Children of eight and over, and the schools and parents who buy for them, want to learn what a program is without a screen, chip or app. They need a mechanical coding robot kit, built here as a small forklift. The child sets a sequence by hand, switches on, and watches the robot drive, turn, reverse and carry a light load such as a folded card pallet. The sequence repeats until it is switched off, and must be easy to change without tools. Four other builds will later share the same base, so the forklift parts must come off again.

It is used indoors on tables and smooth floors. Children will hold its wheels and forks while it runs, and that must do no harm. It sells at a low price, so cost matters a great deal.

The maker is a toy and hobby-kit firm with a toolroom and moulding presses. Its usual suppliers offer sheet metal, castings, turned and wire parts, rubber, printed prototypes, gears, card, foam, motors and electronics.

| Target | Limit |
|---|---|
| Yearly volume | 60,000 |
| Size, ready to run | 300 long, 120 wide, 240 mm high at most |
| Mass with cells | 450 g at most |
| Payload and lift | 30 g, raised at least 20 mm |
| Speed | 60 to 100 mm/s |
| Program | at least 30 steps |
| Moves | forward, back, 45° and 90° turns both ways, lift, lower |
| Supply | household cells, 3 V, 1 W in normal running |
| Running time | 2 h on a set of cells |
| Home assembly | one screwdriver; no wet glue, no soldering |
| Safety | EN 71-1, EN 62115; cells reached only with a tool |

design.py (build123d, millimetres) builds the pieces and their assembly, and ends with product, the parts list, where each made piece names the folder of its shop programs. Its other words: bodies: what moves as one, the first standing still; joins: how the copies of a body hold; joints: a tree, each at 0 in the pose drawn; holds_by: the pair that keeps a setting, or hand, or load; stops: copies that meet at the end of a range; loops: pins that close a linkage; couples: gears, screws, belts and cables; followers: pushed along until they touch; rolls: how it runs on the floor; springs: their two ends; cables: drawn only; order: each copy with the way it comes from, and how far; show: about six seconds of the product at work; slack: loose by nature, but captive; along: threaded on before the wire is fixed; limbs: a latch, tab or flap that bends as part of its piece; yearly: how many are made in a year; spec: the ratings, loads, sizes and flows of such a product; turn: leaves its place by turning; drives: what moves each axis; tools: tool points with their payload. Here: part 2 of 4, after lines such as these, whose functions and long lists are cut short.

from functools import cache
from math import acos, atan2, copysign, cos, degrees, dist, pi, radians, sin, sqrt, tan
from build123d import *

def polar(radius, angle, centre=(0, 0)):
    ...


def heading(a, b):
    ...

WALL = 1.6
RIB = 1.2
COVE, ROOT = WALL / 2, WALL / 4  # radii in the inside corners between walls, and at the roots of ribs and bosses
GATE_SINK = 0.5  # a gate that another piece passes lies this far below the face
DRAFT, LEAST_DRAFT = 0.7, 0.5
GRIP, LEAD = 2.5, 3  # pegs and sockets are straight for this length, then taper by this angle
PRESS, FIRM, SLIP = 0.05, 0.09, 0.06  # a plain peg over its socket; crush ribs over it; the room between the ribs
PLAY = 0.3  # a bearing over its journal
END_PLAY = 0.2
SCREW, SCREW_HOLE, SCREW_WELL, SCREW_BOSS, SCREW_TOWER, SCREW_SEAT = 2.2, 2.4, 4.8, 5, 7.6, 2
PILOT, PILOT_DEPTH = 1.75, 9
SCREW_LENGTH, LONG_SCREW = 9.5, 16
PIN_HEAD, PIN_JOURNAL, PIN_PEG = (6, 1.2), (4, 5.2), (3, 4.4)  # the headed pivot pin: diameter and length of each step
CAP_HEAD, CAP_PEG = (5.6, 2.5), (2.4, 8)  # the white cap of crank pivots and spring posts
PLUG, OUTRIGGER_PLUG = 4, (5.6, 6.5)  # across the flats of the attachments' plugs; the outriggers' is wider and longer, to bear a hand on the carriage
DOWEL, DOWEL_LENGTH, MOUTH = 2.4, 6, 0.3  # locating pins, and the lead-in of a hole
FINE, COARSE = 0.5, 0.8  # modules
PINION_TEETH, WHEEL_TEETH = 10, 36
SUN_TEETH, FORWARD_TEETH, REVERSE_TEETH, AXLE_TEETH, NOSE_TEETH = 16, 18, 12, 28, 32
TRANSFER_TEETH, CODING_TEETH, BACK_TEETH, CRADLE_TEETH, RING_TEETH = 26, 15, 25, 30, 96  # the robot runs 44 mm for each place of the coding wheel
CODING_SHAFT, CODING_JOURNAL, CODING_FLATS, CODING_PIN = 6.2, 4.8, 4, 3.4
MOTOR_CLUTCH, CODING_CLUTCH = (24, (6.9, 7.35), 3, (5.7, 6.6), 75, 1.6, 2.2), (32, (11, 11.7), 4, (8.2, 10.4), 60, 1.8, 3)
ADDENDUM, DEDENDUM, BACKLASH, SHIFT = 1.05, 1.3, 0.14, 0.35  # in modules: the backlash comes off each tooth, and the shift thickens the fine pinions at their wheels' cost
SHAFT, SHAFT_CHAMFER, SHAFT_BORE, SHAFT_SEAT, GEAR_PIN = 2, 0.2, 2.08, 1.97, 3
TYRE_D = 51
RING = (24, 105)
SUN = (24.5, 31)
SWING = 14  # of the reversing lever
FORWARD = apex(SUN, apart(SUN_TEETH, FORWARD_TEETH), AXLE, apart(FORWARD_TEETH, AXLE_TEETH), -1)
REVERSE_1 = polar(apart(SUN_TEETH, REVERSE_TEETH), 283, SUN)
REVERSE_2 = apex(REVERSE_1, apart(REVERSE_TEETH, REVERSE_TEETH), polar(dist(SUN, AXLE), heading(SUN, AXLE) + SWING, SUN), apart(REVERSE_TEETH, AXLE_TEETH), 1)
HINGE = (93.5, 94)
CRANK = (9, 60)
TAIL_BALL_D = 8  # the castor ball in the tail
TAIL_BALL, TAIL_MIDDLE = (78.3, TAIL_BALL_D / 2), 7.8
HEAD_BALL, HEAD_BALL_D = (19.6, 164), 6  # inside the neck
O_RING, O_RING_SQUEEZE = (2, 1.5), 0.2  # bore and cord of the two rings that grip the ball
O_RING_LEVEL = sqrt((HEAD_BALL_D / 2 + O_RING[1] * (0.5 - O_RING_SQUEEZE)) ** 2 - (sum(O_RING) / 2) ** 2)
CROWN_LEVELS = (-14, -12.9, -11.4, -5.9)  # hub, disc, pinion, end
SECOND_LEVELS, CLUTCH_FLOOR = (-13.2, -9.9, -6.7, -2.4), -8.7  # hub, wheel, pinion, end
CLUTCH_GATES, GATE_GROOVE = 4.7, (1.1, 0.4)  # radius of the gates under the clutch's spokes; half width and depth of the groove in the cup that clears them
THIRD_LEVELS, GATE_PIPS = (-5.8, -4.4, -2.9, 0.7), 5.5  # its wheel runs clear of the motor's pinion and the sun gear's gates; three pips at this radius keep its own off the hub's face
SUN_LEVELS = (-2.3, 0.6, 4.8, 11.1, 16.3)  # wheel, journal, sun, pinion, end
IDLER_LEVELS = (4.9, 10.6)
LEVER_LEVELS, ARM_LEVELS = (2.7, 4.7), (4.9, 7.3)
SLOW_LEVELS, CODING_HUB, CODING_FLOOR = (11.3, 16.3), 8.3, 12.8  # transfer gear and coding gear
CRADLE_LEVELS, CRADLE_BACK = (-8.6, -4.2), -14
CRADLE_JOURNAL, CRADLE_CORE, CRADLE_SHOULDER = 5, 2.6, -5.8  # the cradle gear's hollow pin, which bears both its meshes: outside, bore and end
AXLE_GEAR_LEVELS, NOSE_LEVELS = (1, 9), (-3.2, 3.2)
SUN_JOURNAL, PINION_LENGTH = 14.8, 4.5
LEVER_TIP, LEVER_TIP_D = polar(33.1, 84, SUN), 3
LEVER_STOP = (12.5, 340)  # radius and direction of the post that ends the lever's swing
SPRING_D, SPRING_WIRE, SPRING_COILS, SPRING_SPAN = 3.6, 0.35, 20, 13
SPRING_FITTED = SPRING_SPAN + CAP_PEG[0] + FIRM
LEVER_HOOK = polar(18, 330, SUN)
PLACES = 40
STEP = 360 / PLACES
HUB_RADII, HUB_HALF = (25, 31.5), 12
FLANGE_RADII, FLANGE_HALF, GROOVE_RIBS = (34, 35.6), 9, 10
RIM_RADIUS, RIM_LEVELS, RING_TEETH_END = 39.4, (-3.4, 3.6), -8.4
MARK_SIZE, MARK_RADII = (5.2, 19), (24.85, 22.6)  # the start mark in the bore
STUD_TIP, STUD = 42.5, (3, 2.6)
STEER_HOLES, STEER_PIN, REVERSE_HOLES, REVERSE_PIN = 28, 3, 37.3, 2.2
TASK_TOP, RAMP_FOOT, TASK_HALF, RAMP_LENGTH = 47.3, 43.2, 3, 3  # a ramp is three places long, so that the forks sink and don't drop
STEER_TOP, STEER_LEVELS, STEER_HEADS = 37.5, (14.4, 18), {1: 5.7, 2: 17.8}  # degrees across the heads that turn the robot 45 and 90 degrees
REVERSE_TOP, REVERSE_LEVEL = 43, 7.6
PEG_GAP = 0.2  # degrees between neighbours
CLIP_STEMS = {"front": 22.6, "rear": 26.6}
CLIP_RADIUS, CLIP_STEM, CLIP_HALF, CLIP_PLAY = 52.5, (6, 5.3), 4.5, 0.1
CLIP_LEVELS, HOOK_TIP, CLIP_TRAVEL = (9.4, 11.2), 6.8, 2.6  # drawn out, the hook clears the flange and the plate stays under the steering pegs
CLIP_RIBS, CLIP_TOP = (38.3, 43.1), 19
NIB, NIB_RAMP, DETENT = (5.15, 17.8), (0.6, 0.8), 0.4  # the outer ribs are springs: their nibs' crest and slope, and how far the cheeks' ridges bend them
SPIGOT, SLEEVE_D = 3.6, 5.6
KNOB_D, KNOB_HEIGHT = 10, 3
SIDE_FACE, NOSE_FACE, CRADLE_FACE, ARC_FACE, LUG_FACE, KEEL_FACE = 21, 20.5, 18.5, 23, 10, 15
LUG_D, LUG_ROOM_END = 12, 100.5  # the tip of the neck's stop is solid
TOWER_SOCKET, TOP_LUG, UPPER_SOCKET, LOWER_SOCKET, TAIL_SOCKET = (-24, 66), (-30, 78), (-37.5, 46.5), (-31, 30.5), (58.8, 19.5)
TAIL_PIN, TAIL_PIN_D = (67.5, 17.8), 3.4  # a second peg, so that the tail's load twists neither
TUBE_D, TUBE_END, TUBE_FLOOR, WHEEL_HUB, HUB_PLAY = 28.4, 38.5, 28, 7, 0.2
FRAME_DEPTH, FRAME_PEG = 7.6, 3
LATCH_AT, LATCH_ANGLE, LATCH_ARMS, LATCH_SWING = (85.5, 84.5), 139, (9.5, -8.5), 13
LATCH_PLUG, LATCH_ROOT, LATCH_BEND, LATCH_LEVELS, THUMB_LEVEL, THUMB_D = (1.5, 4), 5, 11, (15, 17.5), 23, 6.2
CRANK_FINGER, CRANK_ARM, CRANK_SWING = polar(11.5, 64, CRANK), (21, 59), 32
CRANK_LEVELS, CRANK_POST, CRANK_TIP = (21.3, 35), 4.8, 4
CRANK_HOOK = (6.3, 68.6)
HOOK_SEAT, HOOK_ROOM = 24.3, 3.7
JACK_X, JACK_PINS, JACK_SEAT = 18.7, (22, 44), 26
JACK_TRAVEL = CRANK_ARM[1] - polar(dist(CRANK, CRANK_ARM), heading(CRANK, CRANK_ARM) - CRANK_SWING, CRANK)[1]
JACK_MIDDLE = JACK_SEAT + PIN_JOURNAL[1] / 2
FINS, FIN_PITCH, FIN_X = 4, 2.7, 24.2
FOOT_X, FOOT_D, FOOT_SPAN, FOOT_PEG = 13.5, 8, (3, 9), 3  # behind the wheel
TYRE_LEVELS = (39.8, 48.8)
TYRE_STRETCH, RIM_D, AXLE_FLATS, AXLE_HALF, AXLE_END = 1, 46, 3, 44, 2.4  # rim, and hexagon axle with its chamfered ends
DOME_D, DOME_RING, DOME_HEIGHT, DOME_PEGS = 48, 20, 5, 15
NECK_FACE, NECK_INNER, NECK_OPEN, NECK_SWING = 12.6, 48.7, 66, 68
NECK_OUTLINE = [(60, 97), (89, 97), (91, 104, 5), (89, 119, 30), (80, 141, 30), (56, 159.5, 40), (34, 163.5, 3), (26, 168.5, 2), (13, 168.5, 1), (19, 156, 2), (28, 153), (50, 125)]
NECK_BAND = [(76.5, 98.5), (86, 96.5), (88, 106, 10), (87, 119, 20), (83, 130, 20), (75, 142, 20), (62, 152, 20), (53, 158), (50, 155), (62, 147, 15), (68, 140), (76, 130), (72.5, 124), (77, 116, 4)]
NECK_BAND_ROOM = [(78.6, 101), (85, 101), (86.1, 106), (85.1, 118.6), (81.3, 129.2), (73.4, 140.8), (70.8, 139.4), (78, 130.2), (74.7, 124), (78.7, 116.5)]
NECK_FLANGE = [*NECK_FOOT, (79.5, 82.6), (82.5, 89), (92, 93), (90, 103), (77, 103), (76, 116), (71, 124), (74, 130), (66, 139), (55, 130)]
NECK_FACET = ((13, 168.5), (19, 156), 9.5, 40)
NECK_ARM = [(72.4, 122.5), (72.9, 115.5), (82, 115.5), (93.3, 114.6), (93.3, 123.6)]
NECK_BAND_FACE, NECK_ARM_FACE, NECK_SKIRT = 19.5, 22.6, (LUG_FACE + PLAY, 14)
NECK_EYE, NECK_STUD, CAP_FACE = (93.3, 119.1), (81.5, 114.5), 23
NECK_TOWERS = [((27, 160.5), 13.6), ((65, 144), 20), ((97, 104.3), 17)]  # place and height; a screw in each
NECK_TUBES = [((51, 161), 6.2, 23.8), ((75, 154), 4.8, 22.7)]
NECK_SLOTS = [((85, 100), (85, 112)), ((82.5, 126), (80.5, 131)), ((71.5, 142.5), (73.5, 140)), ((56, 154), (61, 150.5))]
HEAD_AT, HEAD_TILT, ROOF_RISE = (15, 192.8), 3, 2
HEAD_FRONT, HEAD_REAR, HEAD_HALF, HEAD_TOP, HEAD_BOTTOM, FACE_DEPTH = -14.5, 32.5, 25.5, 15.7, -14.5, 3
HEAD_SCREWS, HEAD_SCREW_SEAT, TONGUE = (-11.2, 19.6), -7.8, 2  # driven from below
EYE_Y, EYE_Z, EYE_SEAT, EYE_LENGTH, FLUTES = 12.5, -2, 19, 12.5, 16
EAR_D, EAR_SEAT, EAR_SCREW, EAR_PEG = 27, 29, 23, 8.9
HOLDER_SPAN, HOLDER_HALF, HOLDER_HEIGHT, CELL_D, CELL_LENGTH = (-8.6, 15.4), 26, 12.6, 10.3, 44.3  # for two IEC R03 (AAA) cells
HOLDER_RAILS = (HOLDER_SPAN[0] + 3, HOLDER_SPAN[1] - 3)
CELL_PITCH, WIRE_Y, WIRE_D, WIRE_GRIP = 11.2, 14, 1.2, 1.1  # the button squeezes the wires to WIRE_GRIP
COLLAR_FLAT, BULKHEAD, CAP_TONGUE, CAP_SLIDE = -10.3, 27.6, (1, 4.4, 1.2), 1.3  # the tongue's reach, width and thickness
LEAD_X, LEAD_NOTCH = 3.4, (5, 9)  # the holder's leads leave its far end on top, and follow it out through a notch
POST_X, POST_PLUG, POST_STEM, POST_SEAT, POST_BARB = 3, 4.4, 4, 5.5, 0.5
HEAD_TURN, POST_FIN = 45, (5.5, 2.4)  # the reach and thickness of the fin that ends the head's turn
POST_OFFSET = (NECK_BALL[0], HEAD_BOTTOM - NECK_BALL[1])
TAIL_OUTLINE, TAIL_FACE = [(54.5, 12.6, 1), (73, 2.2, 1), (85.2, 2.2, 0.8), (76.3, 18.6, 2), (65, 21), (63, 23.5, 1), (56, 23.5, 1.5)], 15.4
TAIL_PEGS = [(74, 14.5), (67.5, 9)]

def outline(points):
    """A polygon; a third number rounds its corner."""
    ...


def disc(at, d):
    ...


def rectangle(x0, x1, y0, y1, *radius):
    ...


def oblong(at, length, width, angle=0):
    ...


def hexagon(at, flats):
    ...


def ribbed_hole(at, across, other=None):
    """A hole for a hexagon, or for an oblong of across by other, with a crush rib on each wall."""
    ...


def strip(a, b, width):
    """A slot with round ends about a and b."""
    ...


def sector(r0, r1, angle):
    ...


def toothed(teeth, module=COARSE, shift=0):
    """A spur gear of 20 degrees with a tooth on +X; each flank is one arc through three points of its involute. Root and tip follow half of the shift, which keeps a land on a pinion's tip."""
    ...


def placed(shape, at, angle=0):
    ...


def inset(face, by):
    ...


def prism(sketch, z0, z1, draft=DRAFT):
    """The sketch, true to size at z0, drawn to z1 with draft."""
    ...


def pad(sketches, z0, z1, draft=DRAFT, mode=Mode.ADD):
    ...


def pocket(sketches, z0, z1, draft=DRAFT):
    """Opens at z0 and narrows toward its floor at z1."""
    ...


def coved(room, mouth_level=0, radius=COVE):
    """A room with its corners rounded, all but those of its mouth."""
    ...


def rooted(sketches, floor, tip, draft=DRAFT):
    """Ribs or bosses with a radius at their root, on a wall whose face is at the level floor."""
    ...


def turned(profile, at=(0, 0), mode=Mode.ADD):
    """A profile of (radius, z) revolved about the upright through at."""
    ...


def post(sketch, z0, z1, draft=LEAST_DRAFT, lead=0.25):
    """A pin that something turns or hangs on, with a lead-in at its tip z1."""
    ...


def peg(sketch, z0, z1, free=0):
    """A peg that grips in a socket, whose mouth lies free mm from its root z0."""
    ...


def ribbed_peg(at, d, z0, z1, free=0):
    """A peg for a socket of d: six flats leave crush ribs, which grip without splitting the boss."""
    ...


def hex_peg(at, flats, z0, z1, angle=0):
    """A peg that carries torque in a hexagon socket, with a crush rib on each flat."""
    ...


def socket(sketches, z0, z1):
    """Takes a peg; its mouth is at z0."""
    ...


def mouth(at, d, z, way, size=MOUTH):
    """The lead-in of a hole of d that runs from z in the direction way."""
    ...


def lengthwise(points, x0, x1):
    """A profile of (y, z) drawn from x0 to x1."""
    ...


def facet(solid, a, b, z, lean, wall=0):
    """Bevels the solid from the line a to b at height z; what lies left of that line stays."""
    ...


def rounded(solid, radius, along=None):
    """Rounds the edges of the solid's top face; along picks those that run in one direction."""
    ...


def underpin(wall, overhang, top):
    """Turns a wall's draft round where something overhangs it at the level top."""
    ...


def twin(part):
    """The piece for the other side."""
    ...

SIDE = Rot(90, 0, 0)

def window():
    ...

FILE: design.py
@cache
def make_nose_frame():
    with BuildPart() as frame:
        rim = inset(window(), 0.1)
        pad(rim, -FRAME_DEPTH, 0.7)
        pocket(inset(rim, 1.4), 0.7, -FRAME_DEPTH)
        split(bisect_by=Plane((0, 17.5, 0.7), z_dir=(0, sin(radians(20)), cos(radians(20)))), keep=Keep.BOTTOM)
        pad([rectangle(way * 9, way * 13, 6.6 - FRAME_PEG / 2, 6.6 + FRAME_PEG / 2) for way in (-1, 1)], -FRAME_DEPTH, FRAME_PEG - FRAME_DEPTH, 0)
    return frame.part


def tail_socket():
    add(Pos(*TAIL_BALL, TAIL_MIDDLE) * Solid.make_sphere(TAIL_BALL_D / 2 + 0.15), mode=Mode.SUBTRACT)


@cache
def make_tail():
    with BuildPart() as tail:
        pad(outline(TAIL_OUTLINE), TAIL_MIDDLE, TAIL_FACE)
        keep = disc(TAIL_BALL, TAIL_BALL_D + 2.4) + disc(TAIL_PEGS[0], 6.6) + disc(TAIL_PEGS[1], 5) + strip((61, 14), (59.5, 11), 5) + strip((61, 14), TAIL_PEGS[1], RIB) + strip(*TAIL_PEGS, RIB) + strip(TAIL_PEGS[0], TAIL_BALL, 3)
        pocket([f for f in (inset(outline(TAIL_OUTLINE), 1.4) - keep).faces() if f.area > 6], TAIL_FACE, TAIL_MIDDLE + WALL, 0.5)
        hex_peg(TAIL_SOCKET, PLUG, TAIL_MIDDLE, TAIL_MIDDLE - 4.5)
        ribbed_peg(TAIL_PIN, TAIL_PIN_D, TAIL_MIDDLE, TAIL_MIDDLE - 4.5)
        socket([disc(at, CAP_PEG[0]) for at in TAIL_PEGS], TAIL_MIDDLE, TAIL_FACE)
        pocket(disc(TAIL_PEGS[0], 4.2), TAIL_FACE, TAIL_FACE - 2.5)
        pocket(disc((61, 14), 2.4), TAIL_FACE, TAIL_MIDDLE + WALL)
        tail_socket()
    return tail.part


@cache
def make_ball_cup():
    """The tail's inner half, which shuts the ball in."""
    with BuildPart() as cup:
        plate = outline(TAIL_OUTLINE) & outline([(63, 0), (90, 0), (90, 17), (73.6, 17), (63, 9.6)])
        pad(plate, TAIL_MIDDLE, TAIL_MIDDLE - 2)
        add((Pos(*TAIL_BALL, TAIL_MIDDLE) * Solid.make_sphere(TAIL_BALL_D / 2 + 1.5)) & prism(inset(plate, 0.1), TAIL_MIDDLE - 1, 0))
        for at in TAIL_PEGS:
            ribbed_peg(at, CAP_PEG[0], TAIL_MIDDLE, TAIL_MIDDLE + 3.5)
        tail_socket()
    return cup.part


# Gears, each about its own axis
@cache
def make_motor_pinion():
    with BuildPart() as gear:
        pad(toothed(PINION_TEETH, FINE), 0, PINION_LENGTH, 0)
        pocket(disc((0, 0), SHAFT - PRESS), 0, PINION_LENGTH, 0)
        mouth((0, 0), SHAFT - PRESS, 0, 1)
    return gear.part


@cache
def make_crown_gear():
    hub, back, face, end = CROWN_LEVELS
    with BuildPart() as gear:
        pad(disc((0, 0), 18.8), face, back)
        pad(disc((0, 0), 4.6), back, hub)
        pad(toothed(PINION_TEETH, FINE, SHIFT), face, end, 0)
        tooth = Solid.extrude(Plane.YZ.offset(8.2) * outline([(-0.46, face), (0.46, face), (0.13, face + 1.2), (-0.13, face + 1.2)]), (1.15, 0, 0))
        with PolarLocations(0, WHEEL_TEETH):
            add(tooth)
        pocket(disc((0, 0), SHAFT_BORE), hub, end, 0)
    return gear.part


def ripples(clutch):
    """The wall of a clutch's cup."""
    count, radii, *_ = clutch
    return outline([polar(radii[1 - k % 2], 180 * k / count) for k in range(2 * count)])


def fingers(clutch, hub, z0, z1):
    """A clutch's spring fingers on their hub. The cup turns anticlockwise and draws them after it, so that they can't wedge."""
    count, (crest, valley), number, radii, sweep, nib, width = clutch
    flank = 180 - heading((valley, 0), polar(crest, 180 / count))
    tip = valley - (nib / 2 - 0.03) / sin(radians(flank))
    spoke = placed(rectangle(3, valley, -width / 2, width / 2), (0, 0), -sweep - 9) & disc((0, 0), 2 * radii[1])
    finger = (placed(sector(*radii, sweep + 10), (0, 0), -sweep / 2 - 3) + spoke + disc((tip, 0), nib)).face()
    pad(disc((0, 0), hub), z0, z1, 0)
    with PolarLocations(0, number):
        pad(finger.fillet_2d(COVE, finger.vertices().sort_by_distance(polar(radii[0], -sweep))[:1]), z0, z1, 0)


@cache
def make_second_gear():
    """A cup with a rippled wall: the outer half of the motor's clutch"""
    (hub, back, face, _), (half, deep) = SECOND_LEVELS, GATE_GROOVE
    with BuildPart() as gear:
        pad(toothed(WHEEL_TEETH, FINE, -SHIFT), back, face, 0)
        pad(disc((0, 0), 3.8), back, hub, 0.5)
        pocket(ripples(MOTOR_CLUTCH), face, CLUTCH_FLOOR, 0)
        pocket(disc((0, 0), 2 * (CLUTCH_GATES + half)) - disc((0, 0), 2 * (CLUTCH_GATES - half)), CLUTCH_FLOOR, CLUTCH_FLOOR - deep)
        pocket(disc((0, 0), SHAFT_BORE), hub, face, 0)
    return gear.part


@cache
def make_clutch_pinion():
    """Three spring fingers drive it from the ripples. They click over when a road wheel is held, at about 11 N on the finest teeth"""
    *_, face, end = SECOND_LEVELS
    with BuildPart() as gear:
        fingers(MOTOR_CLUTCH, 7.4, CLUTCH_FLOOR, face)
        pad(toothed(PINION_TEETH, FINE, SHIFT), face, end, 0)
        pocket(disc((0, 0), SHAFT_BORE), CLUTCH_FLOOR, end, 0)
    return gear.part


@cache
def make_third_gear():
    hub, back, face, end = THIRD_LEVELS
    with BuildPart() as gear:
        pad(toothed(WHEEL_TEETH, FINE, -SHIFT), back, face, 0)
        pad(toothed(PINION_TEETH, FINE, SHIFT), face, end, 0)
        pad(disc((0, 0), 3.8), back, hub, 0.5)
        with PolarLocations(GATE_PIPS, 3):
            pad(disc((0, 0), 2), back, hub)
        pocket(disc((0, 0), SHAFT_BORE), hub, end, 0)
    return gear.part


@cache
def make_sun_gear():
    back, journal, sun, pinion, end = SUN_LEVELS
    with BuildPart() as gear:
        pad(toothed(WHEEL_TEETH, FINE, -SHIFT), back, journal, LEAST_DRAFT)
        pad(disc((0, 0), SUN_JOURNAL), journal, sun, LEAST_DRAFT)
        pad(toothed(SUN_TEETH), sun, pinion, LEAST_DRAFT)
        pad(toothed(PINION_TEETH), pinion, end, LEAST_DRAFT)
        pocket(disc((0, 0), 3), end, pinion)
        pocket(disc((0, 0), SUN_JOURNAL - 2 * WALL) - disc((0, 0), 5), back, sun - WALL)
        pocket(disc((0, 0), 7.8) - disc((0, 0), 5.3), sun - WALL, pinion - 3)
        pocket(disc((0, 0), SHAFT_BORE), back, end, 0)
    return gear.part


def idler(teeth, levels, bore, spokes=0, hub=6.4):
    """A spur gear with a web between hub and rim where it is large enough, or with spokes."""
    low, high = levels
    middle, rim = (low + high) / 2, COARSE * (teeth - 2.4) - 3.2
    with BuildPart() as gear:
        pad(toothed(teeth), low, high, 0)
        if rim > 9:
            for face, way in ((low, -1), (high, 1)):
                pocket(disc((0, 0), rim) - disc((0, 0), hub), face, middle + way * 0.9)
        if spokes:
            with PolarLocations(0, spokes):
                pocket(sector(4.6, rim / 2 - 1.4, 300 / spokes - 8), high, low)
        pocket(bore, low, high, 0)
        for face, way in ((low, 1), (high, -1)):
            mouth((0, 0), bore.bounding_box().size.X, face, way)
    return gear.part


@cache
def make_forward_idler():
    return idler(FORWARD_TEETH, IDLER_LEVELS, disc((0, 0), GEAR_PIN + 0.1))


@cache
def make_reverse_idler():
    """Runs on the ends of its hub, which keep the gate clear of lever and keeper rib either way up"""
    with BuildPart() as gear:
        add(idler(REVERSE_TEETH, IDLER_LEVELS, disc((0, 0), GEAR_PIN + 0.1)))
        for face, way in zip(IDLER_LEVELS, (1, -1)):
            pocket(disc((0, 0), COARSE * (REVERSE_TEETH + 4)) - disc((0, 0), GEAR_PIN + WALL), face, face + way * GATE_SINK)
    return gear.part


@cache
def make_transfer_gear():
    return idler(TRANSFER_TEETH, SLOW_LEVELS, disc((0, 0), GEAR_PIN + 0.1))


@cache
def make_coding_gear():
    """A cup with a rippled wall, loose on the coding pinion's shaft: the outer half of the coding wheel's clutch"""
    low, high = SLOW_LEVELS
    with BuildPart() as gear:
        pad(toothed(WHEEL_TEETH), low, high, 0)
        pad(disc((0, 0), CODING_JOURNAL + 2.8), low, CODING_HUB)
        pocket(ripples(CODING_CLUTCH), high, CODING_FLOOR, 0)
        pocket(disc((0, 0), CODING_JOURNAL + 0.1), CODING_HUB, CODING_FLOOR, LEAST_DRAFT)
        mouth((0, 0), CODING_JOURNAL + 0.1, CODING_HUB, 1, 0.15)
    return gear.part


@cache
def make_coding_clutch():
    """Clicks over when the coding wheel, a jack or the forks are held, at 14 to 19 N on a steering peg and 9 to 14 N on a task peg"""
    with BuildPart() as spider:
        fingers(CODING_CLUTCH, 8.4, CODING_FLOOR, SLOW_LEVELS[1])
        pocket(hexagon((0, 0), CODING_FLATS), CODING_FLOOR, SLOW_LEVELS[1], 0)
    return spider.part


@cache
def make_cradle_gear():
    """Drives the coding wheel, and is driven by the smaller wheel on its back."""
    low, high = CRADLE_LEVELS
    rim, middle = COARSE * (BACK_TEETH - 2.4) - 3.2, (CRADLE_BACK + high) / 2
    hub, bore = disc((0, 0), CRADLE_JOURNAL + 2.8), CRADLE_JOURNAL + 0.15
    with BuildPart() as gear:
        pad(toothed(CRADLE_TEETH), low, high, 0)
        pad(toothed(BACK_TEETH), low, CRADLE_BACK, 0)
        pocket(disc((0, 0), rim + 4) - hub, high, low + WALL)
        pocket(disc((0, 0), rim) - hub, CRADLE_BACK, middle + 0.4)
        with PolarLocations(0, 4):
            pocket(sector(4.2, rim / 2 - 0.6, 60), high, middle)
        pocket(disc((0, 0), GEAR_PIN + 0.2), CRADLE_BACK, high, 0)
        pocket(disc((0, 0), bore), CRADLE_BACK, CRADLE_SHOULDER + 2 * END_PLAY, LEAST_DRAFT)
        mouth((0, 0), bore, CRADLE_BACK, 1, ROOT)
    return gear.part


@cache
def make_nose_gear():
    return idler(NOSE_TEETH, NOSE_LEVELS, disc((0, 0), GEAR_PIN + 0.2), 4)


@cache
def make_axle_gear():
    return idler(AXLE_TEETH, AXLE_GEAR_LEVELS, ribbed_hole((0, 0), AXLE_FLATS), hub=7.4)


@cache
def make_coding_pinion():
    """Carries the coding gear's turn across the body to the cradle gear"""
    low, high = CRADLE_BACK, CRADLE_LEVELS[0] - 0.5
    with BuildPart() as gear:
        pad(toothed(CODING_TEETH), low, high, LEAST_DRAFT)
        pad(disc((0, 0), CODING_SHAFT), high, CODING_HUB - 0.1, 0.5)
        pad(disc((0, 0), CODING_JOURNAL), CODING_HUB - 0.1, CODING_FLOOR, LEAST_DRAFT)
        hex_peg((0, 0), CODING_FLATS, CODING_FLOOR, SLOW_LEVELS[1])
        post(disc((0, 0), 2.5), SLOW_LEVELS[1], 19.8)
        pocket(disc((0, 0), CODING_PIN + 0.2), low, high + 1, LEAST_DRAFT)
        pocket(disc((0, 0), 2.8), high + 1, 6, LEAST_DRAFT)
    return gear.part

@cache
def make_reversing_lever():
    """Swings about the sun gear with one idler for forward and two for reverse. It lies on the bridge with its pins up; its arm steps over the bridge's screw to the reverse pegs."""
    low, high = LEVER_LEVELS
    radius, direction = LEVER_STOP
    with BuildPart() as lever:
        arm = outline([polar(4, 174, SUN), polar(3, -6, SUN), polar(LEVER_TIP_D / 2, -6, LEVER_TIP), polar(LEVER_TIP_D / 2, 174, LEVER_TIP)])
        tail = placed(sector(5, radius + 3.6, SWING + 30), SUN, direction + SWING / 2)
        plate = disc(SUN, SUN_JOURNAL + 4) + tail + strip(SUN, LEVER_HOOK, 4.4)
        pad(plate + strip(SUN, FORWARD, 6.4) + strip(SUN, REVERSE_1, 6.4) + strip(REVERSE_1, REVERSE_2, 6.2) + strip(SUN, REVERSE_2, 6), low, high, 0)
        pad(arm & disc(SUN, SUN_JOURNAL + 7.6), low, ARM_LEVELS[0], 0)
        pad(arm + disc(LEVER_TIP, LEVER_TIP_D), *ARM_LEVELS, 0)
        for at, d in ((FORWARD, GEAR_PIN), (REVERSE_1, GEAR_PIN), (REVERSE_2, GEAR_PIN), (LEVER_HOOK, CAP_PEG[0] + 0.1)):
            post(disc(at, d), high, IDLER_LEVELS[1], lead=MOUTH)
        pocket([disc(SUN, SUN_JOURNAL + 0.1), strip(polar(radius, direction + 0.5, SUN), polar(radius, direction + SWING - 0.5, SUN), GEAR_PIN + 0.22)], low, ARM_LEVELS[1], 0)
    return lever.part


def steel_shaft(length):
    with BuildPart() as shaft:
        Cylinder(SHAFT / 2, length, align=(Align.CENTER, Align.CENTER, Align.MIN))
        chamfer(shaft.edges().filter_by(GeomType.CIRCLE), SHAFT_CHAMFER)
    return shaft.part


@cache
def make_axle():
    with BuildPart() as axle:
        pad(hexagon((0, 0), AXLE_FLATS), -AXLE_HALF, AXLE_HALF, 0)
        half = [(0, AXLE_HALF), (AXLE_END / 2, AXLE_HALF), (AXLE_END / 2 + 1, AXLE_HALF - 1)]
        turned(half + [(r, -z) for r, z in half[::-1]], mode=Mode.INTERSECT)
    return axle.part


@cache
def make_spring():
    with BuildPart() as spring:
        with BuildSketch():
            Circle(SPRING_D / 2)
            Circle(SPRING_D / 2 - SPRING_WIRE, mode=Mode.SUBTRACT)
        extrude(amount=SPRING_FITTED)
    return spring.part


# Wheels
@cache
def make_wheel():
    inner, outer = TYRE_LEVELS
    with BuildPart() as wheel:
        pad(disc((0, 0), RIM_D), outer, inner, 1)
        pocket(disc((0, 0), RIM_D - 3.4), inner, outer - WALL, 1)
        with PolarLocations(0, 6, 30):
            pad(rectangle(3, RIM_D / 2 - 1, -RIB / 2, RIB / 2), outer - WALL, inner + 0.5)
        with PolarLocations(DOME_PEGS, 3):
            pad(disc((0, 0), 5.6), outer - WALL, outer - 5)
            socket(disc((0, 0), PIN_PEG[0]), outer, outer - 5)
        pad(disc((0, 0), WHEEL_HUB + 2), outer - WALL, TUBE_FLOOR + 4.5 + END_PLAY)
        post(disc((0, 0), WHEEL_HUB), TUBE_FLOOR + 4.5 + END_PLAY, TUBE_FLOOR - 1, lead=MOUTH)
        pocket(hexagon((0, 0), AXLE_FLATS + 0.4), TUBE_FLOOR - 1, AXLE_HALF - 6)
        pocket(ribbed_hole((0, 0), AXLE_FLATS), AXLE_HALF - 6, AXLE_HALF, 0)
        mouth((0, 0), AXLE_FLATS + 0.6, TUBE_FLOOR - 1, 1)
        mouth((0, 0), AXLE_FLATS - FIRM, AXLE_HALF - 6, 1, 0.2)
        pocket(disc((0, 0), 5), outer, AXLE_HALF + 1.4)
    return wheel.part


@cache
def make_tyre():
    inner, outer = TYRE_LEVELS
    bore, tread = (RIM_D - TYRE_STRETCH) / 2, TYRE_D / 2
    with BuildPart() as tyre:
        turned([(bore - (outer - inner) * tan(radians(1)), inner), (tread - 0.15, inner, 0.8), (tread, (inner + outer) / 2), (tread - 0.15, outer, 0.8), (bore, outer)])
    return tyre.part


@cache
def make_dome():
    seat = TYRE_LEVELS[1]
    with BuildPart() as dome:
        with BuildSketch(Plane.XZ):
            with BuildLine():
                Polyline((DOME_RING + 0.5, seat + 1.2), (DOME_RING + 0.7, seat + 1.8), (DOME_D / 2 - 0.6, seat + 1.4), (DOME_D / 2, seat + 0.8), (DOME_D / 2 + 0.05, seat), (DOME_RING - 1.5, seat), (DOME_RING - 1.6, seat + 0.6))
                TangentArc((0, seat + DOME_HEIGHT - WALL), (DOME_RING - 1.6, seat + 0.6), tangent=(1, 0))
                TangentArc((0, seat + DOME_HEIGHT), (DOME_RING - 0.2, seat + 1.8), tangent=(1, 0))
                Polyline((DOME_RING - 0.2, seat + 1.8), (DOME_RING, seat + 1.2), (DOME_RING + 0.5, seat + 1.2))
                Line((0, seat + DOME_HEIGHT - WALL), (0, seat + DOME_HEIGHT))
            make_face()
        revolve(axis=Axis.Z)
        with PolarLocations(DOME_PEGS, 3):
            pad(disc((0, 0), 3.8), seat + 2.2, seat)
            ribbed_peg((0, 0), PIN_PEG[0], seat, seat - 4.5)
        # The mark that shows the wheel turn
        with Locations(Pos(13, 0, seat + 3.15) * Rot(0, 11.5, 0)):
            pocket(strip((-5, 0), (5, 0), 2.4), 2, 0, 15)
    return dome.part


# Coding wheel and pegs, about the wheel's axis
@cache
def make_coding_wheel():
    """The clips hook into the groove between its hub and its flange; the flange stands above the reverse pegs and the teeth."""
    with BuildPart() as wheel:
        lean = HUB_HALF * tan(radians(DRAFT))
        (bore, hub), (groove, flange), (low, high) = HUB_RADII, FLANGE_RADII, RIM_LEVELS
        half = [(bore + lean, HUB_HALF), (hub - lean, HUB_HALF), (hub, 1), (groove, 1), (groove + 0.1, FLANGE_HALF), (flange - 0.07, FLANGE_HALF, 0.5)]
        turned([(bore, 0), *half, (flange, high), (RIM_RADIUS - 0.05, high), (RIM_RADIUS, 0), (RIM_RADIUS - 0.05, low), (flange, low), *((r, -z, *rest) for r, z, *rest in half[::-1])])
        add(prism(toothed(RING_TEETH), low, RING_TEETH_END, LEAST_DRAFT) - prism(disc((0, 0), groove + flange), low, RING_TEETH_END, 0))
        with PolarLocations(0, GROOVE_RIBS, STEP / 2):
            for way in (-1, 1):
                pad(rectangle(hub - 0.5, groove + 0.5, -RIB / 2, RIB / 2), 0, way * (HOOK_TIP - 1))
        with PolarLocations(0, PLACES, STEP / 2):
            pocket(rectangle(flange + 0.6, RIM_RADIUS + 1, -0.8, 0.8), high, high - 2, LEAD)
        with PolarLocations(0, PLACES):
            pad(rectangle(RIM_RADIUS - 0.5, STUD_TIP, -STUD[0] / 2, STUD[0] / 2), -STUD[1] / 2, STUD[1] / 2, 0)
            socket(disc((STEER_HOLES, 0), STEER_PIN), HUB_HALF, 2)
            socket(disc((STEER_HOLES, 0), STEER_PIN), -HUB_HALF, -2)
            socket(disc((REVERSE_HOLES, 0), REVERSE_PIN), high, high - 5)
        pad(rectangle(MARK_RADII[1] + 0.5, bore + 0.5, -STUD[0] / 2, STUD[0] / 2), -STUD[1] / 2, STUD[1] / 2, 0)
    return wheel.part


@cache
def make_start_mark():
    """Shows where the program begins. It sits on a stud in the bore; drawn with the wheel's radius along Z."""
    with BuildPart() as mark:
        pad(oblong((0, 0), *MARK_SIZE), *MARK_RADII)
        pocket(ribbed_hole((0, 0), *STUD), *MARK_RADII, 0)
        pocket([oblong((0, way * 5.6), 1.2, 5.4) for way in (-1, 1)], MARK_RADII[1], MARK_RADII[1] + 0.4, 0)
    return mark.part


@cache
def make_task_peg():
    """Sits on a stud; drawn with the wheel's radius along Z."""
    foot, half = RIM_RADIUS, (STEP - PEG_GAP) / 2
    with BuildPart() as block:
        with BuildSketch(Plane.XZ):
            with BuildLine():
                Polyline(polar(TASK_TOP, 90 + half), (-foot * tan(radians(half)), foot), (foot * tan(radians(half)), foot), polar(TASK_TOP, 90 - half))
                ThreePointArc(polar(TASK_TOP, 90 + half), (0, TASK_TOP), polar(TASK_TOP, 90 - half))
            make_face()
        extrude(amount=TASK_HALF + 1, both=True)
        pad(rectangle(-5, 5, -TASK_HALF, TASK_HALF), foot, TASK_TOP + 1, mode=Mode.INTERSECT)
        pocket(ribbed_hole((0, 0), *STUD), foot, TASK_TOP - 1.9, 0)
        pocket([oblong((0, way * TASK_HALF), 4, 0.9) for way in (-1, 1)], foot, TASK_TOP - 1.6, LEAST_DRAFT)
    return block.part


@cache
def make_ramp_peg():
    """Stands on its two heels, grips its middle stud and has room for the two others; its top falls toward +X."""
    rim, half = RIM_RADIUS, (RAMP_LENGTH * STEP - PEG_GAP) / 2
    high, low, (heel, foot) = polar(TASK_TOP, 90 + half), polar(RAMP_FOOT, 90 - half), polar(rim, 90 - half)
    with BuildPart() as block:
        with BuildSketch(Plane.XZ):
            with BuildLine():
                Polyline((-heel, foot), high, low, (heel, foot))
                ThreePointArc((heel, foot), (0, rim + 0.7), (-heel, foot))
            make_face()
        extrude(amount=TASK_HALF + 1, both=True)
        pad(rectangle(-15, 15, -TASK_HALF, TASK_HALF), foot, TASK_TOP + 1, mode=Mode.INTERSECT)
        pocket(ribbed_hole((0, 0), *STUD), foot, STUD_TIP + 0.1, 0)
        for way, top in ((-1, STUD_TIP + 0.2), (1, TASK_TOP)):
            pocket(oblong((way * 6.25, 0), STUD[0] + 1.2, STUD[1] + 0.6), foot, top)
    return block.part


def steering_peg(places):
    """Reaches over the clips to the steering crank; its lip in the bore keeps it from turning."""
    angle, (low, high) = places * STEP - PEG_GAP, STEER_LEVELS
    with BuildPart() as block:
        pad(sector(HUB_RADII[0] - 1.5, 30, angle), low + 1, HUB_HALF)
        pad(sector(HUB_RADII[0] - 1.5, HUB_RADII[0], angle - 0.4), HUB_HALF, HUB_HALF - 2)
        pad(sector(28.5, STEER_TOP, STEER_HEADS[places]), low, high)
        for k in range(places):
            ribbed_peg(polar(STEER_HOLES, (k - (places - 1) / 2) * STEP), STEER_PIN, HUB_HALF, HUB_HALF - 5)
    return block.part


@cache
def make_short_peg():
    return steering_peg(1)


@cache
def make_long_peg():
    return steering_peg(2)


@cache
def make_reverse_peg():
    """Its back lies on the wheel's flange, which keeps it from turning."""
    seat = RIM_LEVELS[1]
    with BuildPart() as block:
        pad(sector(FLANGE_RADII[1] + 0.02, REVERSE_TOP, STEP - PEG_GAP), seat, REVERSE_LEVEL)
        ribbed_peg((REVERSE_HOLES, 0), REVERSE_PIN, seat, seat - 4.5)
    return block.part


def clip(stem):
    """Hooks into the coding wheel's groove, close to the flange that the pegs' load draws against it. Its outer ribs click in the body at both ends of its travel, and its spigot runs in the sleeve."""
    (low, high), (front, rear), (crest, level), (rise, run) = CLIP_LEVELS, CLIP_RIBS, NIB, NIB_RAMP
    with BuildPart() as slider:
        pad(rectangle(30, 57.3, -CLIP_HALF, CLIP_HALF, 1) - disc((0, 0), 2 * HUB_RADII[1] + 0.04), low, high)
        post(sector(HUB_RADII[1] + 0.04, FLANGE_RADII[0] + 0.06, 14), low, HOOK_TIP, DRAFT, MOUTH)
        pad([rectangle(front, rear, way * 0.7, way * 1.9) for way in (-1, 1)], high, CLIP_TOP, LEAST_DRAFT)
        finger = [(CLIP_HALF - 1.05, low), (CLIP_HALF, low), (crest - rise + 0.02, level - run), (crest, level), (crest - rise, level + run), (CLIP_HALF, CLIP_TOP), (CLIP_HALF - 0.95, CLIP_TOP)]
        for way in (-1, 1):
            add(lengthwise([(way * y, z) for y, z in finger], front - 1, rear + 1) & prism(rectangle(front, rear, -9, 9), low, CLIP_TOP, LEAST_DRAFT))
        pad(oblong((CLIP_RADIUS, 0), *CLIP_STEM), high, stem, LEAST_DRAFT)
        pocket([oblong((CLIP_RADIUS, way * CLIP_STEM[1] / 2), 2.4, 0.9) for way in (-1, 1)], stem, high + 1, LEAST_DRAFT)
        post(disc((CLIP_RADIUS, 0), SPIGOT), low, END_PLAY, lead=0.4)
        pocket(disc((CLIP_RADIUS, 0), PILOT), stem, high, LEAST_DRAFT)
    return slider.part


@cache
def make_clip_sleeve():
    """Pressed on the right clip's spigot; the left one's slides in it, so that neither clip can rock."""
    end = CLIP_LEVELS[0]
    with BuildPart() as sleeve:
        for top, bore in ((-end, SPIGOT - PRESS), (end - END_PLAY, SPIGOT + SLIP)):
            pad(disc((0, 0), SLEEVE_D), 0, top, LEAST_DRAFT)
            pocket(disc((0, 0), bore), top, 0, LEAST_DRAFT)
            mouth((0, 0), bore, top, -copysign(1, top))
    return sleeve.part


@cache
def make_front_clip():
    return clip(CLIP_STEMS["front"])


@cache
def make_rear_clip():
    return clip(CLIP_STEMS["rear"])


@cache
def make_knob():
    with BuildPart() as knob:
        turned([(SCREW_HOLE / 2, 0), (KNOB_D / 2, 0), (KNOB_D / 2 - 0.05, 2.2, 0.6), (3.6, 2.2), (3.5, KNOB_HEIGHT + 1, 0.4), (2.35, KNOB_HEIGHT + 1), (2.3, KNOB_HEIGHT), (SCREW_HOLE / 2, KNOB_HEIGHT)])
    return knob.part


# Steering
@cache
def make_left_crank():
    low, high = CRANK_LEVELS
    with BuildPart() as crank:
        pad(outline([(5.5, 60), (12.5, 59), (15.4, 70), (13.6, 73), (4, 73), (3.8, 68)]), low, low + WALL)
        pad(disc(CRANK, 8.2), low, high)
        pad(strip(CRANK, CRANK_ARM, 2.6) + disc(CRANK_ARM, CRANK_TIP), low, JACK_SEAT + 5)
        pad(outline([(4.2, 71.5), (12, 71.5), (10.6, 63), (12, 62.7), (13.6, 72.9), (4.2, 72.9)]), low, 31.8)
        pad(disc(CRANK_FINGER, 3.1), low + WALL, STEER_LEVELS[0] + 0.4, 0.5)
        pad(disc(CRANK_FINGER, 4.6), low + WALL, STEER_LEVELS[1] + 1)
        pad(disc(CRANK_HOOK, 4.8), low, HOOK_SEAT)
        pad(disc(CRANK_HOOK, 4.8), low, HOOK_SEAT - CAP_PEG[1] + HOOK_ROOM - 1)
        socket(disc(CRANK_HOOK, CAP_PEG[0]), HOOK_SEAT, HOOK_SEAT - CAP_PEG[1] + HOOK_ROOM)
        pocket(disc(CRANK, CRANK_POST + PLAY), low, high, 0.5)
    return crank.part


@cache
def make_right_crank():
    return twin(make_left_crank())


@cache
def make_left_jack():
    """Slides down on two pins and stands the robot on its foot, which lifts the wheel beside it."""
    low, high = JACK_SEAT + END_PLAY, JACK_SEAT + PIN_JOURNAL[1] - END_PLAY
    jaw, back = (CRANK_ARM[1] - CRANK_TIP / 2 - END_PLAY, CRANK_ARM[1] + CRANK_TIP / 2 + END_PLAY), CRANK_ARM[0] + CRANK_TIP / 2 + 0.4
    with BuildPart() as jack:
        with Locations(*((FIN_X + k * FIN_PITCH, 0) for k in range(FINS))):
            fin = prism(rectangle(-0.75, 0.75, 27, 68), low, 40, 0.5)
            add(fin & Solid.extrude(Plane.YZ.offset(-2) * outline([(26, 20), (69, 20), (69, 36), (66, 39), (51, 39), (46.5, 34.5), (26, 34.5)]), (4, 0, 0)))
        pad(rectangle(FIN_X - 0.7, FIN_X + (FINS - 1) * FIN_PITCH + 0.7, 27.05, 67.95), low, low + WALL)
        pad(outline([(FOOT_X - 2, FOOT_SPAN[1]), (FOOT_X + 2, FOOT_SPAN[1]), (JACK_X - 1.5, 16.5), (back, 17.5, 2), (back, 27.1), (FIN_X, 27.1), (FIN_X, jaw[1] + 1.8), (JACK_X, jaw[1] + 1.8), (JACK_X, jaw[1]), (back, jaw[1]), (back, jaw[0]), (JACK_X - 2.5, jaw[0]), (JACK_X - 4.6, 52, 2), (JACK_X - 4.6, 18, 3)]), low, high)
        pocket(strip((JACK_X, JACK_PINS[0] + 0.15), (JACK_X, JACK_PINS[1] + JACK_TRAVEL - 0.15), PIN_JOURNAL[0] + PLAY), low, high, -DRAFT)
        pad(rectangle(FOOT_X - (FOOT_PEG + PRESS) / 2, FOOT_X + (FOOT_PEG + PRESS) / 2, FOOT_SPAN[0] + 2, FOOT_SPAN[1] + 1), JACK_MIDDLE - FOOT_PEG / 2, JACK_MIDDLE + FOOT_PEG / 2, 0)
    return jack.part


@cache
def make_right_jack():
    return twin(make_left_jack())


@cache
def make_foot():
    low, high = FOOT_SPAN
    with BuildPart() as foot:
        turned([(0, low), (FOOT_D / 2 - 0.1, low, 1), (FOOT_D / 2, high), (0, high)])
        pocket(oblong((0, 0), FOOT_PEG - 0.1, FOOT_PEG - 0.1), high, low + 2, 0)
    return foot.part


@cache
def make_pin():
    """Its shoulder at z = 0 seats on the piece that it is pressed into."""
    (head, thick), (journal, length), (tip, deep) = PIN_HEAD, PIN_JOURNAL, PIN_PEG
    with BuildPart() as pin:
        turned([(0, 0), (journal / 2 - 0.05, 0), (journal / 2, length), (head / 2, length), (head / 2 - 0.05, length + thick, 0.5), (0, length + thick)])
        ribbed_peg((0, 0), tip, 0, -deep)
        pocket(disc((0, 0), 1.8), length + thick, 1.2)
        pocket(oblong((0, 0), head + 1, 1), length + thick, length + thick - 0.3, 0)
    return pin.part


@cache
def make_cap():
    (head, thick), (tip, deep) = CAP_HEAD, CAP_PEG
    with BuildPart() as cap:
        turned([(0, 0), (head / 2, 0), (head / 2 - 0.05, thick, 0.6), (0.9, thick), (0.85, 1), (0, 1)])
        pad(disc((0, 0), tip + FIRM), 0, 0.1 - HOOK_ROOM, 0)
        ribbed_peg((0, 0), tip, 0.1 - HOOK_ROOM, -deep)
    return cap.part


# Neck
def neck_half():
    """What both halves have, drawn outward along +Z."""
    clear = disc(RING, 2 * NECK_INNER)
    with BuildPart() as half:
        add(facet(prism(outline(NECK_OUTLINE) - clear, 0, NECK_FACE), *NECK_FACET))
        pad(placed(sector(NECK_INNER + 3, NECK_INNER + 4.4, 27), RING, 70), NECK_FACE - 0.5, NECK_FACE + 1)
        pad(outline(NECK_FLANGE) - disc(RING, 2 * NECK_INNER - 0.3), *NECK_SKIRT)
        pad(outline(NECK_BAND), NECK_FACE - 1, NECK_BAND_FACE)
        pad(outline(NECK_ARM) + disc(NECK_EYE, 9), NECK_BAND_FACE, NECK_ARM_FACE)
        pad(rectangle(72.2, 80, 115.3, 123.1), NECK_FACE - 0.5, NECK_BAND_FACE)
        underpin(outline(NECK_OUTLINE), outline(NECK_ARM) & rectangle(85, 100, 110, 130), NECK_BAND_FACE)
        pad([strip(NECK_TUBES[1][0], (66, 149.5), 2.6), strip(NECK_TOWERS[2][0], (89, 107), 3)], 0, NECK_FACE + 1)
        pad([disc(at, d) for at, d, _ in NECK_TUBES], 0, NECK_FACE + 0.5)
        for at, top in NECK_TOWERS:
            pad(disc(at, SCREW_TOWER + 0.3), 0, top)
        # The room inside; it is open toward the coding wheel over NECK_OPEN degrees, and the lip at the upper end is a ramp
        add(coved(prism((inset(outline(NECK_OUTLINE), WALL) - disc(RING, 2 * (NECK_INNER + WALL))) & rectangle(28, 100, 90, 170), 0, NECK_FACE - WALL)), mode=Mode.SUBTRACT)
        for room, face in ((outline(NECK_BAND_ROOM), NECK_BAND_FACE), (rectangle(74.2, 85, 117.2, 121.2), NECK_ARM_FACE)):
            add(coved(prism(room, NECK_FACE - WALL - 1, face - WALL), NECK_FACE - WALL - 1), mode=Mode.SUBTRACT)
        pocket(placed(sector(NECK_INNER - 2, NECK_INNER + 2.5, NECK_OPEN), RING, 12), 0, NECK_FACE - 3)
        pocket(outline([polar(r, 12 + NECK_OPEN / 2 + turn, RING) for r, turn in ((NECK_INNER - 1, -1), (NECK_INNER + 1.1, -1), (NECK_INNER - 0.5, 7))]), 0, NECK_FACE - 3.5)
        pocket(outline([(60, 80), (99, 80), (92, 100.2), (60, 100.2)]), 0, NECK_SKIRT[0])
        for at, d, top in NECK_TUBES:
            pad(disc(at, d - 0.5), NECK_FACE, top)
            pocket(disc(at, d - 2.5), top, 3, 0.5)
        pad([disc(at, SCREW_TOWER) for at, _ in NECK_TOWERS[:2]], NECK_FACE - WALL, 0)
        pocket(disc(NECK_EYE, 6.4), NECK_ARM_FACE, NECK_BAND_FACE)
        pad(disc(NECK_STUD, 4.8), NECK_BAND_FACE - 1, NECK_ARM_FACE + 0.5)
        pocket(disc(NECK_STUD, 2.6), NECK_ARM_FACE + 0.5, NECK_BAND_FACE)
        pocket([strip(a, b, 1.2) for a, b in NECK_SLOTS], NECK_BAND_FACE, NECK_BAND_FACE - 0.6, 0)
        # Hinge: a hollow pin moulded in one with its slotted cap; and the hole for the latch
        pad(disc(HINGE, LUG_D + 0.6), NECK_SKIRT[0], CAP_FACE)
        pad(disc(HINGE, 8.4), NECK_SKIRT[0], LUG_FACE - 4)
        pocket(disc(HINGE, 5.8), LUG_FACE - 4, CAP_FACE - 2.2)
        pocket([disc(HINGE, 9.4) - disc(HINGE, 7.4), oblong(HINGE, 8, 1.1, 35)], CAP_FACE, CAP_FACE - 0.4, 0)
        pocket(disc(polar(LATCH_ARMS[0], LATCH_ANGLE, LATCH_AT), 4.1), *NECK_SKIRT[::-1])
        # The socket of the head's ball, with its O-ring's seat, cored out beside it
        add(Pos(*HEAD_BALL, 0) * Rot(90, 0, 0) * Solid.make_sphere(HEAD_BALL_D / 2 + 0.08), mode=Mode.SUBTRACT)
        add(Solid.make_cone(2.25, 3.7, 4.4, Plane((HEAD_BALL[0], HEAD_BALL[1] + 1, 0), z_dir=(0, 1, 0))), mode=Mode.SUBTRACT)
        pocket(disc(HEAD_BALL, O_RING[0] + 2 * O_RING[1] + 0.1), 0, O_RING_LEVEL + O_RING[1] / 2)
        pocket([disc((20.9, 158.4), 2.4), disc((24.6, 165.6), 2.8), disc(HEAD_BALL, 2.8)], 0, NECK_FACE - WALL, LEAST_DRAFT)
        # The fan in which the post's fin turns
        reach, thick = POST_FIN
        fan = prism(placed(outline([(0, 2.4), (2.4, 2.2), (reach + 1.2, 0.9), (reach + 1.2, 6), (0, 6)]), HEAD_BALL), 0, reach)
        add(facet(fan, (HEAD_BALL[0], 1), (HEAD_BALL[0], 0), (thick / 2 + 0.02) / cos(radians(HEAD_TURN)), 90 - HEAD_TURN), mode=Mode.SUBTRACT)
    return half.part


@cache
def make_left_neck():
    with BuildPart() as neck:
        add(neck_half())
        for at, top in NECK_TOWERS:
            pocket(disc(at, SCREW_WELL + 0.3), top, SCREW_SEAT, 0.5)
            pocket(disc(at, SCREW_HOLE), SCREW_SEAT, 0, 0)
    return neck.part


@cache
def make_right_neck():
    with BuildPart() as neck:
        add(neck_half())
        for at, top in NECK_TOWERS:
            pocket(disc(at, PILOT), 0, SCREW_LENGTH - 0.8, LEAST_DRAFT)
            socket(disc(at, PLUG + 0.4), top, SCREW_LENGTH + 0.4)
    return twin(neck.part)


@cache
def make_latch():
    """Rocks on its thin leg: a squeeze of 3 N or more on the thumb's barrel draws the pin out of the neck."""
    (hook, thumb), (low, high) = LATCH_ARMS, LATCH_LEVELS
    with BuildPart() as latch:
        pad(strip((thumb, 0), (hook, 0), 4.2), low, high)
        add(rounded(prism(disc((hook, 0), 6.6), low, high + 1.6), 1.5))
        add(rounded(prism(disc((thumb, 0), THUMB_D), low, THUMB_LEVEL), 1.4))
        pocket(disc((thumb, 0), 3.2), low, THUMB_LEVEL - WALL)
        post(disc((hook, 0), 3.2), low, NECK_SKIRT[1] - 1.6, lead=0.5)
        pad(oblong((0, 0), LATCH_PLUG[0] + 0.3, LATCH_PLUG[1] + 0.4), low, LATCH_ROOT, LEAST_DRAFT)
        peg(oblong((0, 0), LATCH_PLUG[0] + PRESS, LATCH_PLUG[1] + PRESS), LATCH_ROOT, 1.5)
    return latch.part


@cache
def make_wire_button():
    with BuildPart() as button:
        turned([(0, 0), (4.8, 0), (4.75, 1.8, 0.8), (0, 1.8)])
        ribbed_peg((0, 0), PLUG + 0.4, 0, -7, WIRE_GRIP)
        pocket(oblong((0, 0), 7, 1.1), 1.8, 1.4, 0)
        pocket(disc((0, 0), 1.8), -7, 0)
    return button.part


# Head, about the middle of its ears, with Z up
@cache
def make_head_post():
    """Drawn in side view about its ball. Its two prongs snap into the head, and its fin ends the head's turn."""
    x, floor = POST_X - POST_OFFSET[0], POST_OFFSET[1]
    ball, stem = HEAD_BALL_D / 2, POST_STEM / 2
    neck = (stem, sqrt(ball ** 2 - stem ** 2))
    with BuildPart() as post:
        with BuildSketch():
            with BuildLine():
                ThreePointArc((0, -ball), (ball, 0), neck)
                Polyline(neck, (stem, 6.5), (0, 6.5), (0, -ball))
            make_face()
        revolve(axis=Axis.Y)
        for way in (-1, 1):
            pad(rectangle(x - 4.2, x + 4.2, 6.2, floor, 0.6), 0, way * 4)
            pocket(rectangle(x - 2.6, x + 2.6, 8, floor - 2), way * 4, way * 1)
            pocket(disc((0, 0), 2), way * 4, way * 0.6, 0)
        prong = [(POST_PLUG / 2, -1), (POST_PLUG / 2, POST_SEAT + 0.03), (POST_PLUG / 2 + POST_BARB, POST_SEAT + 0.03), (POST_PLUG / 2 + POST_BARB, POST_SEAT + 0.4), (POST_PLUG / 2 - 0.4, POST_SEAT + 2), (0.7, POST_SEAT + 2), (0.7, -1)]
        pad([outline([(x + way * u, floor + v) for u, v in prong]) for way in (-1, 1)], -POST_PLUG / 2, POST_PLUG / 2, 0)
        reach, thick = POST_FIN
        pad(outline([(0, 3), (stem, 3), (reach, 2.5), (reach, 5), (0.5, 7.8), (0, 7.8)]), -thick / 2, thick / 2, 0)
    return post.part


def ear_outline(grow=0):
    """Round in front, with a tab behind that covers the end of the battery holder."""
    return disc((0, 0), 25 + 2 * grow) + outline([(0, -8.6 - grow), (17.9 + grow, -8.6 - grow), (18 + grow, 0), (17.9 + grow, 8.6 + grow), (0, 8.6 + grow)])


def head_bulk(way, wall=0):
    """The top (1) or the base (-1) of the head, or with wall its room."""
    base_room = way < 0 and wall == WALL  # this one is rounded last, along its bevels too
    rear = [(HEAD_REAR - wall, side * (HEAD_HALF - wall), 4 - wall)[:2 if base_room else 3] for side in (-1, 1)]
    plan = outline([(HEAD_FRONT - 9, -HEAD_HALF + wall), *rear, (HEAD_FRONT - 9, HEAD_HALF - wall)])
    roof = Plane((HEAD_FRONT, 0, (HEAD_TOP if way > 0 else -HEAD_BOTTOM) - wall), z_dir=(-tan(radians(ROOF_RISE)) * (way > 0), 0, 1))
    solid = prism(plan, 0, 20, 1).split(roof, Keep.BOTTOM).solid()
    if not base_room:
        solid = solid.fillet(3.2 - wall, solid.faces().sort_by(Axis.Z)[-1].edges())
    if way < 0:
        solid = facet(solid, (HEAD_REAR - 7, -1), (HEAD_REAR - 7, 1), 8.8, 40, wall)
        solid = facet(solid, (POST_X + 6, -1), (POST_X + 6, 1), -HEAD_BOTTOM, 72, wall)
        solid = (coved(solid, 0, 3.2 - wall) if base_room else solid).mirror(Plane.XY)
    return solid


def head_half(way):
    """The shell with its ear collars, open toward the face."""
    height = HEAD_TOP if way > 0 else HEAD_BOTTOM
    with BuildPart() as half:
        add(head_bulk(way))
        add(SIDE * prism(ear_outline(), -EAR_SEAT - 1, EAR_SEAT + 1, 0) & prism(rectangle(-20, 20, -EAR_SEAT, EAR_SEAT), 0, height))
        add(head_bulk(way, WALL), mode=Mode.SUBTRACT)
        # The holder's bay is open on the left only: a bulkhead shuts the right collar
        add(SIDE * prism(ear_outline(-1.4), -35, 35, 0) - prism(rectangle(-20, 20, 0.05 - HEAD_HALF, BULKHEAD), 0, height, -DRAFT) & prism(rectangle(COLLAR_FLAT, 20, -40, 40), 0, height), mode=Mode.SUBTRACT)
        pocket(rectangle(HOLDER_SPAN[0] - 0.25, HOLDER_SPAN[1] + 0.25, -27, HOLDER_HALF + 0.2), 0, way * (HOLDER_HEIGHT / 2 + 0.15))
        reach, width, thick = CAP_TONGUE
        pocket(rectangle(COLLAR_FLAT - reach - 0.15, COLLAR_FLAT + 0.5, -HOLDER_HALF - thick - 0.2, 0.1 - HOLDER_HALF), 0, way * (width / 2 + 0.15))
        pocket(rectangle(HEAD_FRONT - 12, HEAD_FRONT, -30, 30), 0, height + way, -0.55)
    return half.part


@cache
def make_head_top():
    with BuildPart() as top:
        add(head_half(1))
        for x, low in zip(HEAD_SCREWS, (TONGUE / 2, 0)):
            pad(disc((x, 0), SCREW_BOSS), HEAD_TOP - 1 + (x - HEAD_FRONT) * tan(radians(ROOF_RISE)), low)
            pocket(disc((x, 0), PILOT), low, HEAD_SCREW_SEAT + LONG_SCREW + 1.2, LEAST_DRAFT)
        pocket(rectangle(EAR_SCREW - 2.6, EAR_SCREW + 2.6, -30, -20), 0, 3.1)
        pocket(oblong((LEAD_X, -HEAD_HALF), LEAD_NOTCH[0], 6), 0, LEAD_NOTCH[1])
    return top.part

def head_base_shell():
    with BuildPart() as base:
        add(head_half(-1))
        bed = -HOLDER_HEIGHT / 2 - 0.1
        for x, high in zip(HEAD_SCREWS, (-TONGUE / 2, 0)):
            add(prism(disc((x, 0), SCREW_TOWER - 0.4) & rectangle(HEAD_FRONT + 0.02, 40, -5, 5), HEAD_BOTTOM, bed) & head_bulk(-1))
            fillet([edge for edge in base.edges(Select.NEW) if edge.length > SCREW_TOWER and edge.center().Z > HEAD_BOTTOM + 1], ROOT)
            pad(disc((x, 0), SCREW_BOSS), bed, high)
            pocket(disc((x, 0), SCREW_WELL - 0.4), HEAD_BOTTOM, HEAD_SCREW_SEAT, LEAST_DRAFT)
            pocket(disc((x, 0), SCREW_HOLE + 0.1), HEAD_SCREW_SEAT, high)
        rooted(oblong((POST_X, 0), POST_PLUG + 2.8, POST_PLUG + 2.8), HEAD_BOTTOM + WALL, HEAD_BOTTOM + POST_SEAT)
        pocket(ribbed_hole((POST_X, 0), POST_PLUG, POST_PLUG), HEAD_BOTTOM, HEAD_BOTTOM + POST_SEAT, 0)
        # Two rails under the holder, the ear screw's boss, and the notch that grips the wires
        for x in HOLDER_RAILS:
            add(prism(oblong((x, 0), RIB, 2 * HEAD_HALF - 2), bed - 0.1, HEAD_BOTTOM, -LEAST_DRAFT) & head_bulk(-1, WALL / 2))
            fillet(base.edges(Select.NEW).filter_by_position(Axis.Z, HEAD_BOTTOM, bed - 1), ROOT)
        pad(rectangle(EAR_SCREW - 2.4, EAR_SCREW + 2.4, -HEAD_HALF, -15.5), 0, 2.9)
        add(prism(rectangle(EAR_SCREW - 2.4, EAR_SCREW + 2.4, -HEAD_HALF - 1, -15.5), 0, -12, -DRAFT) & head_bulk(-1))
        pad(rectangle(-2.8, 2.8, 21, HEAD_HALF - 1), HEAD_BOTTOM + 1, -HOLDER_HEIGHT / 2 - 0.2)
        pocket(rectangle(HEAD_REAR - 6, HEAD_REAR + 1, WIRE_Y - 1.4, WIRE_Y + 1.4), 0, -WIRE_GRIP)
    return base.part


@cache
def make_head_base():
    with BuildPart() as base:
        add(head_base_shell())
        add(ear_holes(), mode=Mode.SUBTRACT)
    return base.part


def ear_holes():
    """For the battery cap's screw on the left, and for the ear's peg on the right."""
    return [Solid.make_cylinder(PILOT / 2, 40, Plane((EAR_SCREW, -16.8, 0), z_dir=(0, -1, 0))), Solid.make_cylinder(CAP_PEG[0] / 2, 40, Plane((0, 22, -EAR_PEG), z_dir=(0, 1, 0)))]


def face_shell():
    """Drawn with the head's top along Y and its front along Z."""
    with BuildPart() as face:
        shape = rectangle(-HEAD_HALF, HEAD_HALF, HEAD_BOTTOM, HEAD_TOP, 3.2)
        add(rounded(prism(shape, 0, FACE_DEPTH, 2), 1))
        pocket(inset(shape, WALL + 0.4), 0, FACE_DEPTH - WALL)
        with Locations((-EYE_Y, EYE_Z), (EYE_Y, EYE_Z)):
            post((disc((0, 0), EYE_SEAT + FIRM) & hexagon((0, 0), EYE_SEAT - 0.3)).face(), FACE_DEPTH, FACE_DEPTH + GRIP, 0, 0.15)  # six crush ribs
            add(Pos(0, 0, 1.5) * Solid.make_sphere(8.6, angle1=20))
            add(Pos(0, 0, 1.5) * Solid.make_sphere(8.6 - WALL, angle1=15), mode=Mode.SUBTRACT)
            pocket(disc((0, 0), EYE_SEAT - 2 * WALL), 0, FACE_DEPTH + 0.9)
        # The tongue that the head's front screw clamps, and pads that centre the face in the head
        pad(rectangle(-4, 4, -TONGUE / 2 - 0.04, TONGUE / 2 + 0.04), FACE_DEPTH - 1, HEAD_FRONT - HEAD_SCREWS[0] - 2.5, LEAST_DRAFT)
        pad([rectangle(way * (HEAD_HALF - WALL - 1.7), way * (HEAD_HALF - WALL - 0.3), -5, 5) for way in (-1, 1)], FACE_DEPTH - 1, -2)
    return face.part


@cache
def make_face_plate():
    with BuildPart() as face:
        add(face_shell())
        add(tongue_hole(), mode=Mode.SUBTRACT)
    return face.part


def tongue_hole():
    return Solid.make_cylinder(SCREW_HOLE / 2, 42, Plane((0, -TONGUE, HEAD_FRONT - HEAD_SCREWS[0]), z_dir=(0, 1, 0)))


@cache
def make_eye():
    with BuildPart() as eye:
        turned([(EYE_SEAT / 2, 0), (10.7, 0), (9.4, EYE_LENGTH, 0.4), (7.9, EYE_LENGTH), (8.9, 2.6), (EYE_SEAT / 2, 2.6)])
        flute = Solid.make_loft([Pos(0, 0, z) * rectangle(r - 1.3, r, -half, half).outer_wire() for z, r, half in ((0, 11.5, 1.35), (EYE_LENGTH - 2, 10.2, 1.1))], True)
        with PolarLocations(0, FLUTES):
            add(flute)
    return eye.part


def ear(spigot, depth):
    """Drawn outward along +Z from its seat on the collar."""
    with BuildPart() as cap:
        turned([(0, 0), (EAR_D / 2, 0), (EAR_D / 2 - 0.1, 4, 1.2), (11, 4.4), (10.8, 4), (10.2, 4), (10, 4.6), (0, 5)])
        pad(rectangle(0, 18.5, -8.8, 8.8, 1), 0, 2.2)
        pad(spigot(-1.55), 0, depth, 1)
        pocket(spigot(-2.8), depth, 0.7)
        pocket(disc((0, 0), 16.4), 0, 2.8)
    return cap.part


def collar_bore(grow):
    return ear_outline(grow) & rectangle(COLLAR_FLAT - 1.35 - grow, 30, -20, 20)
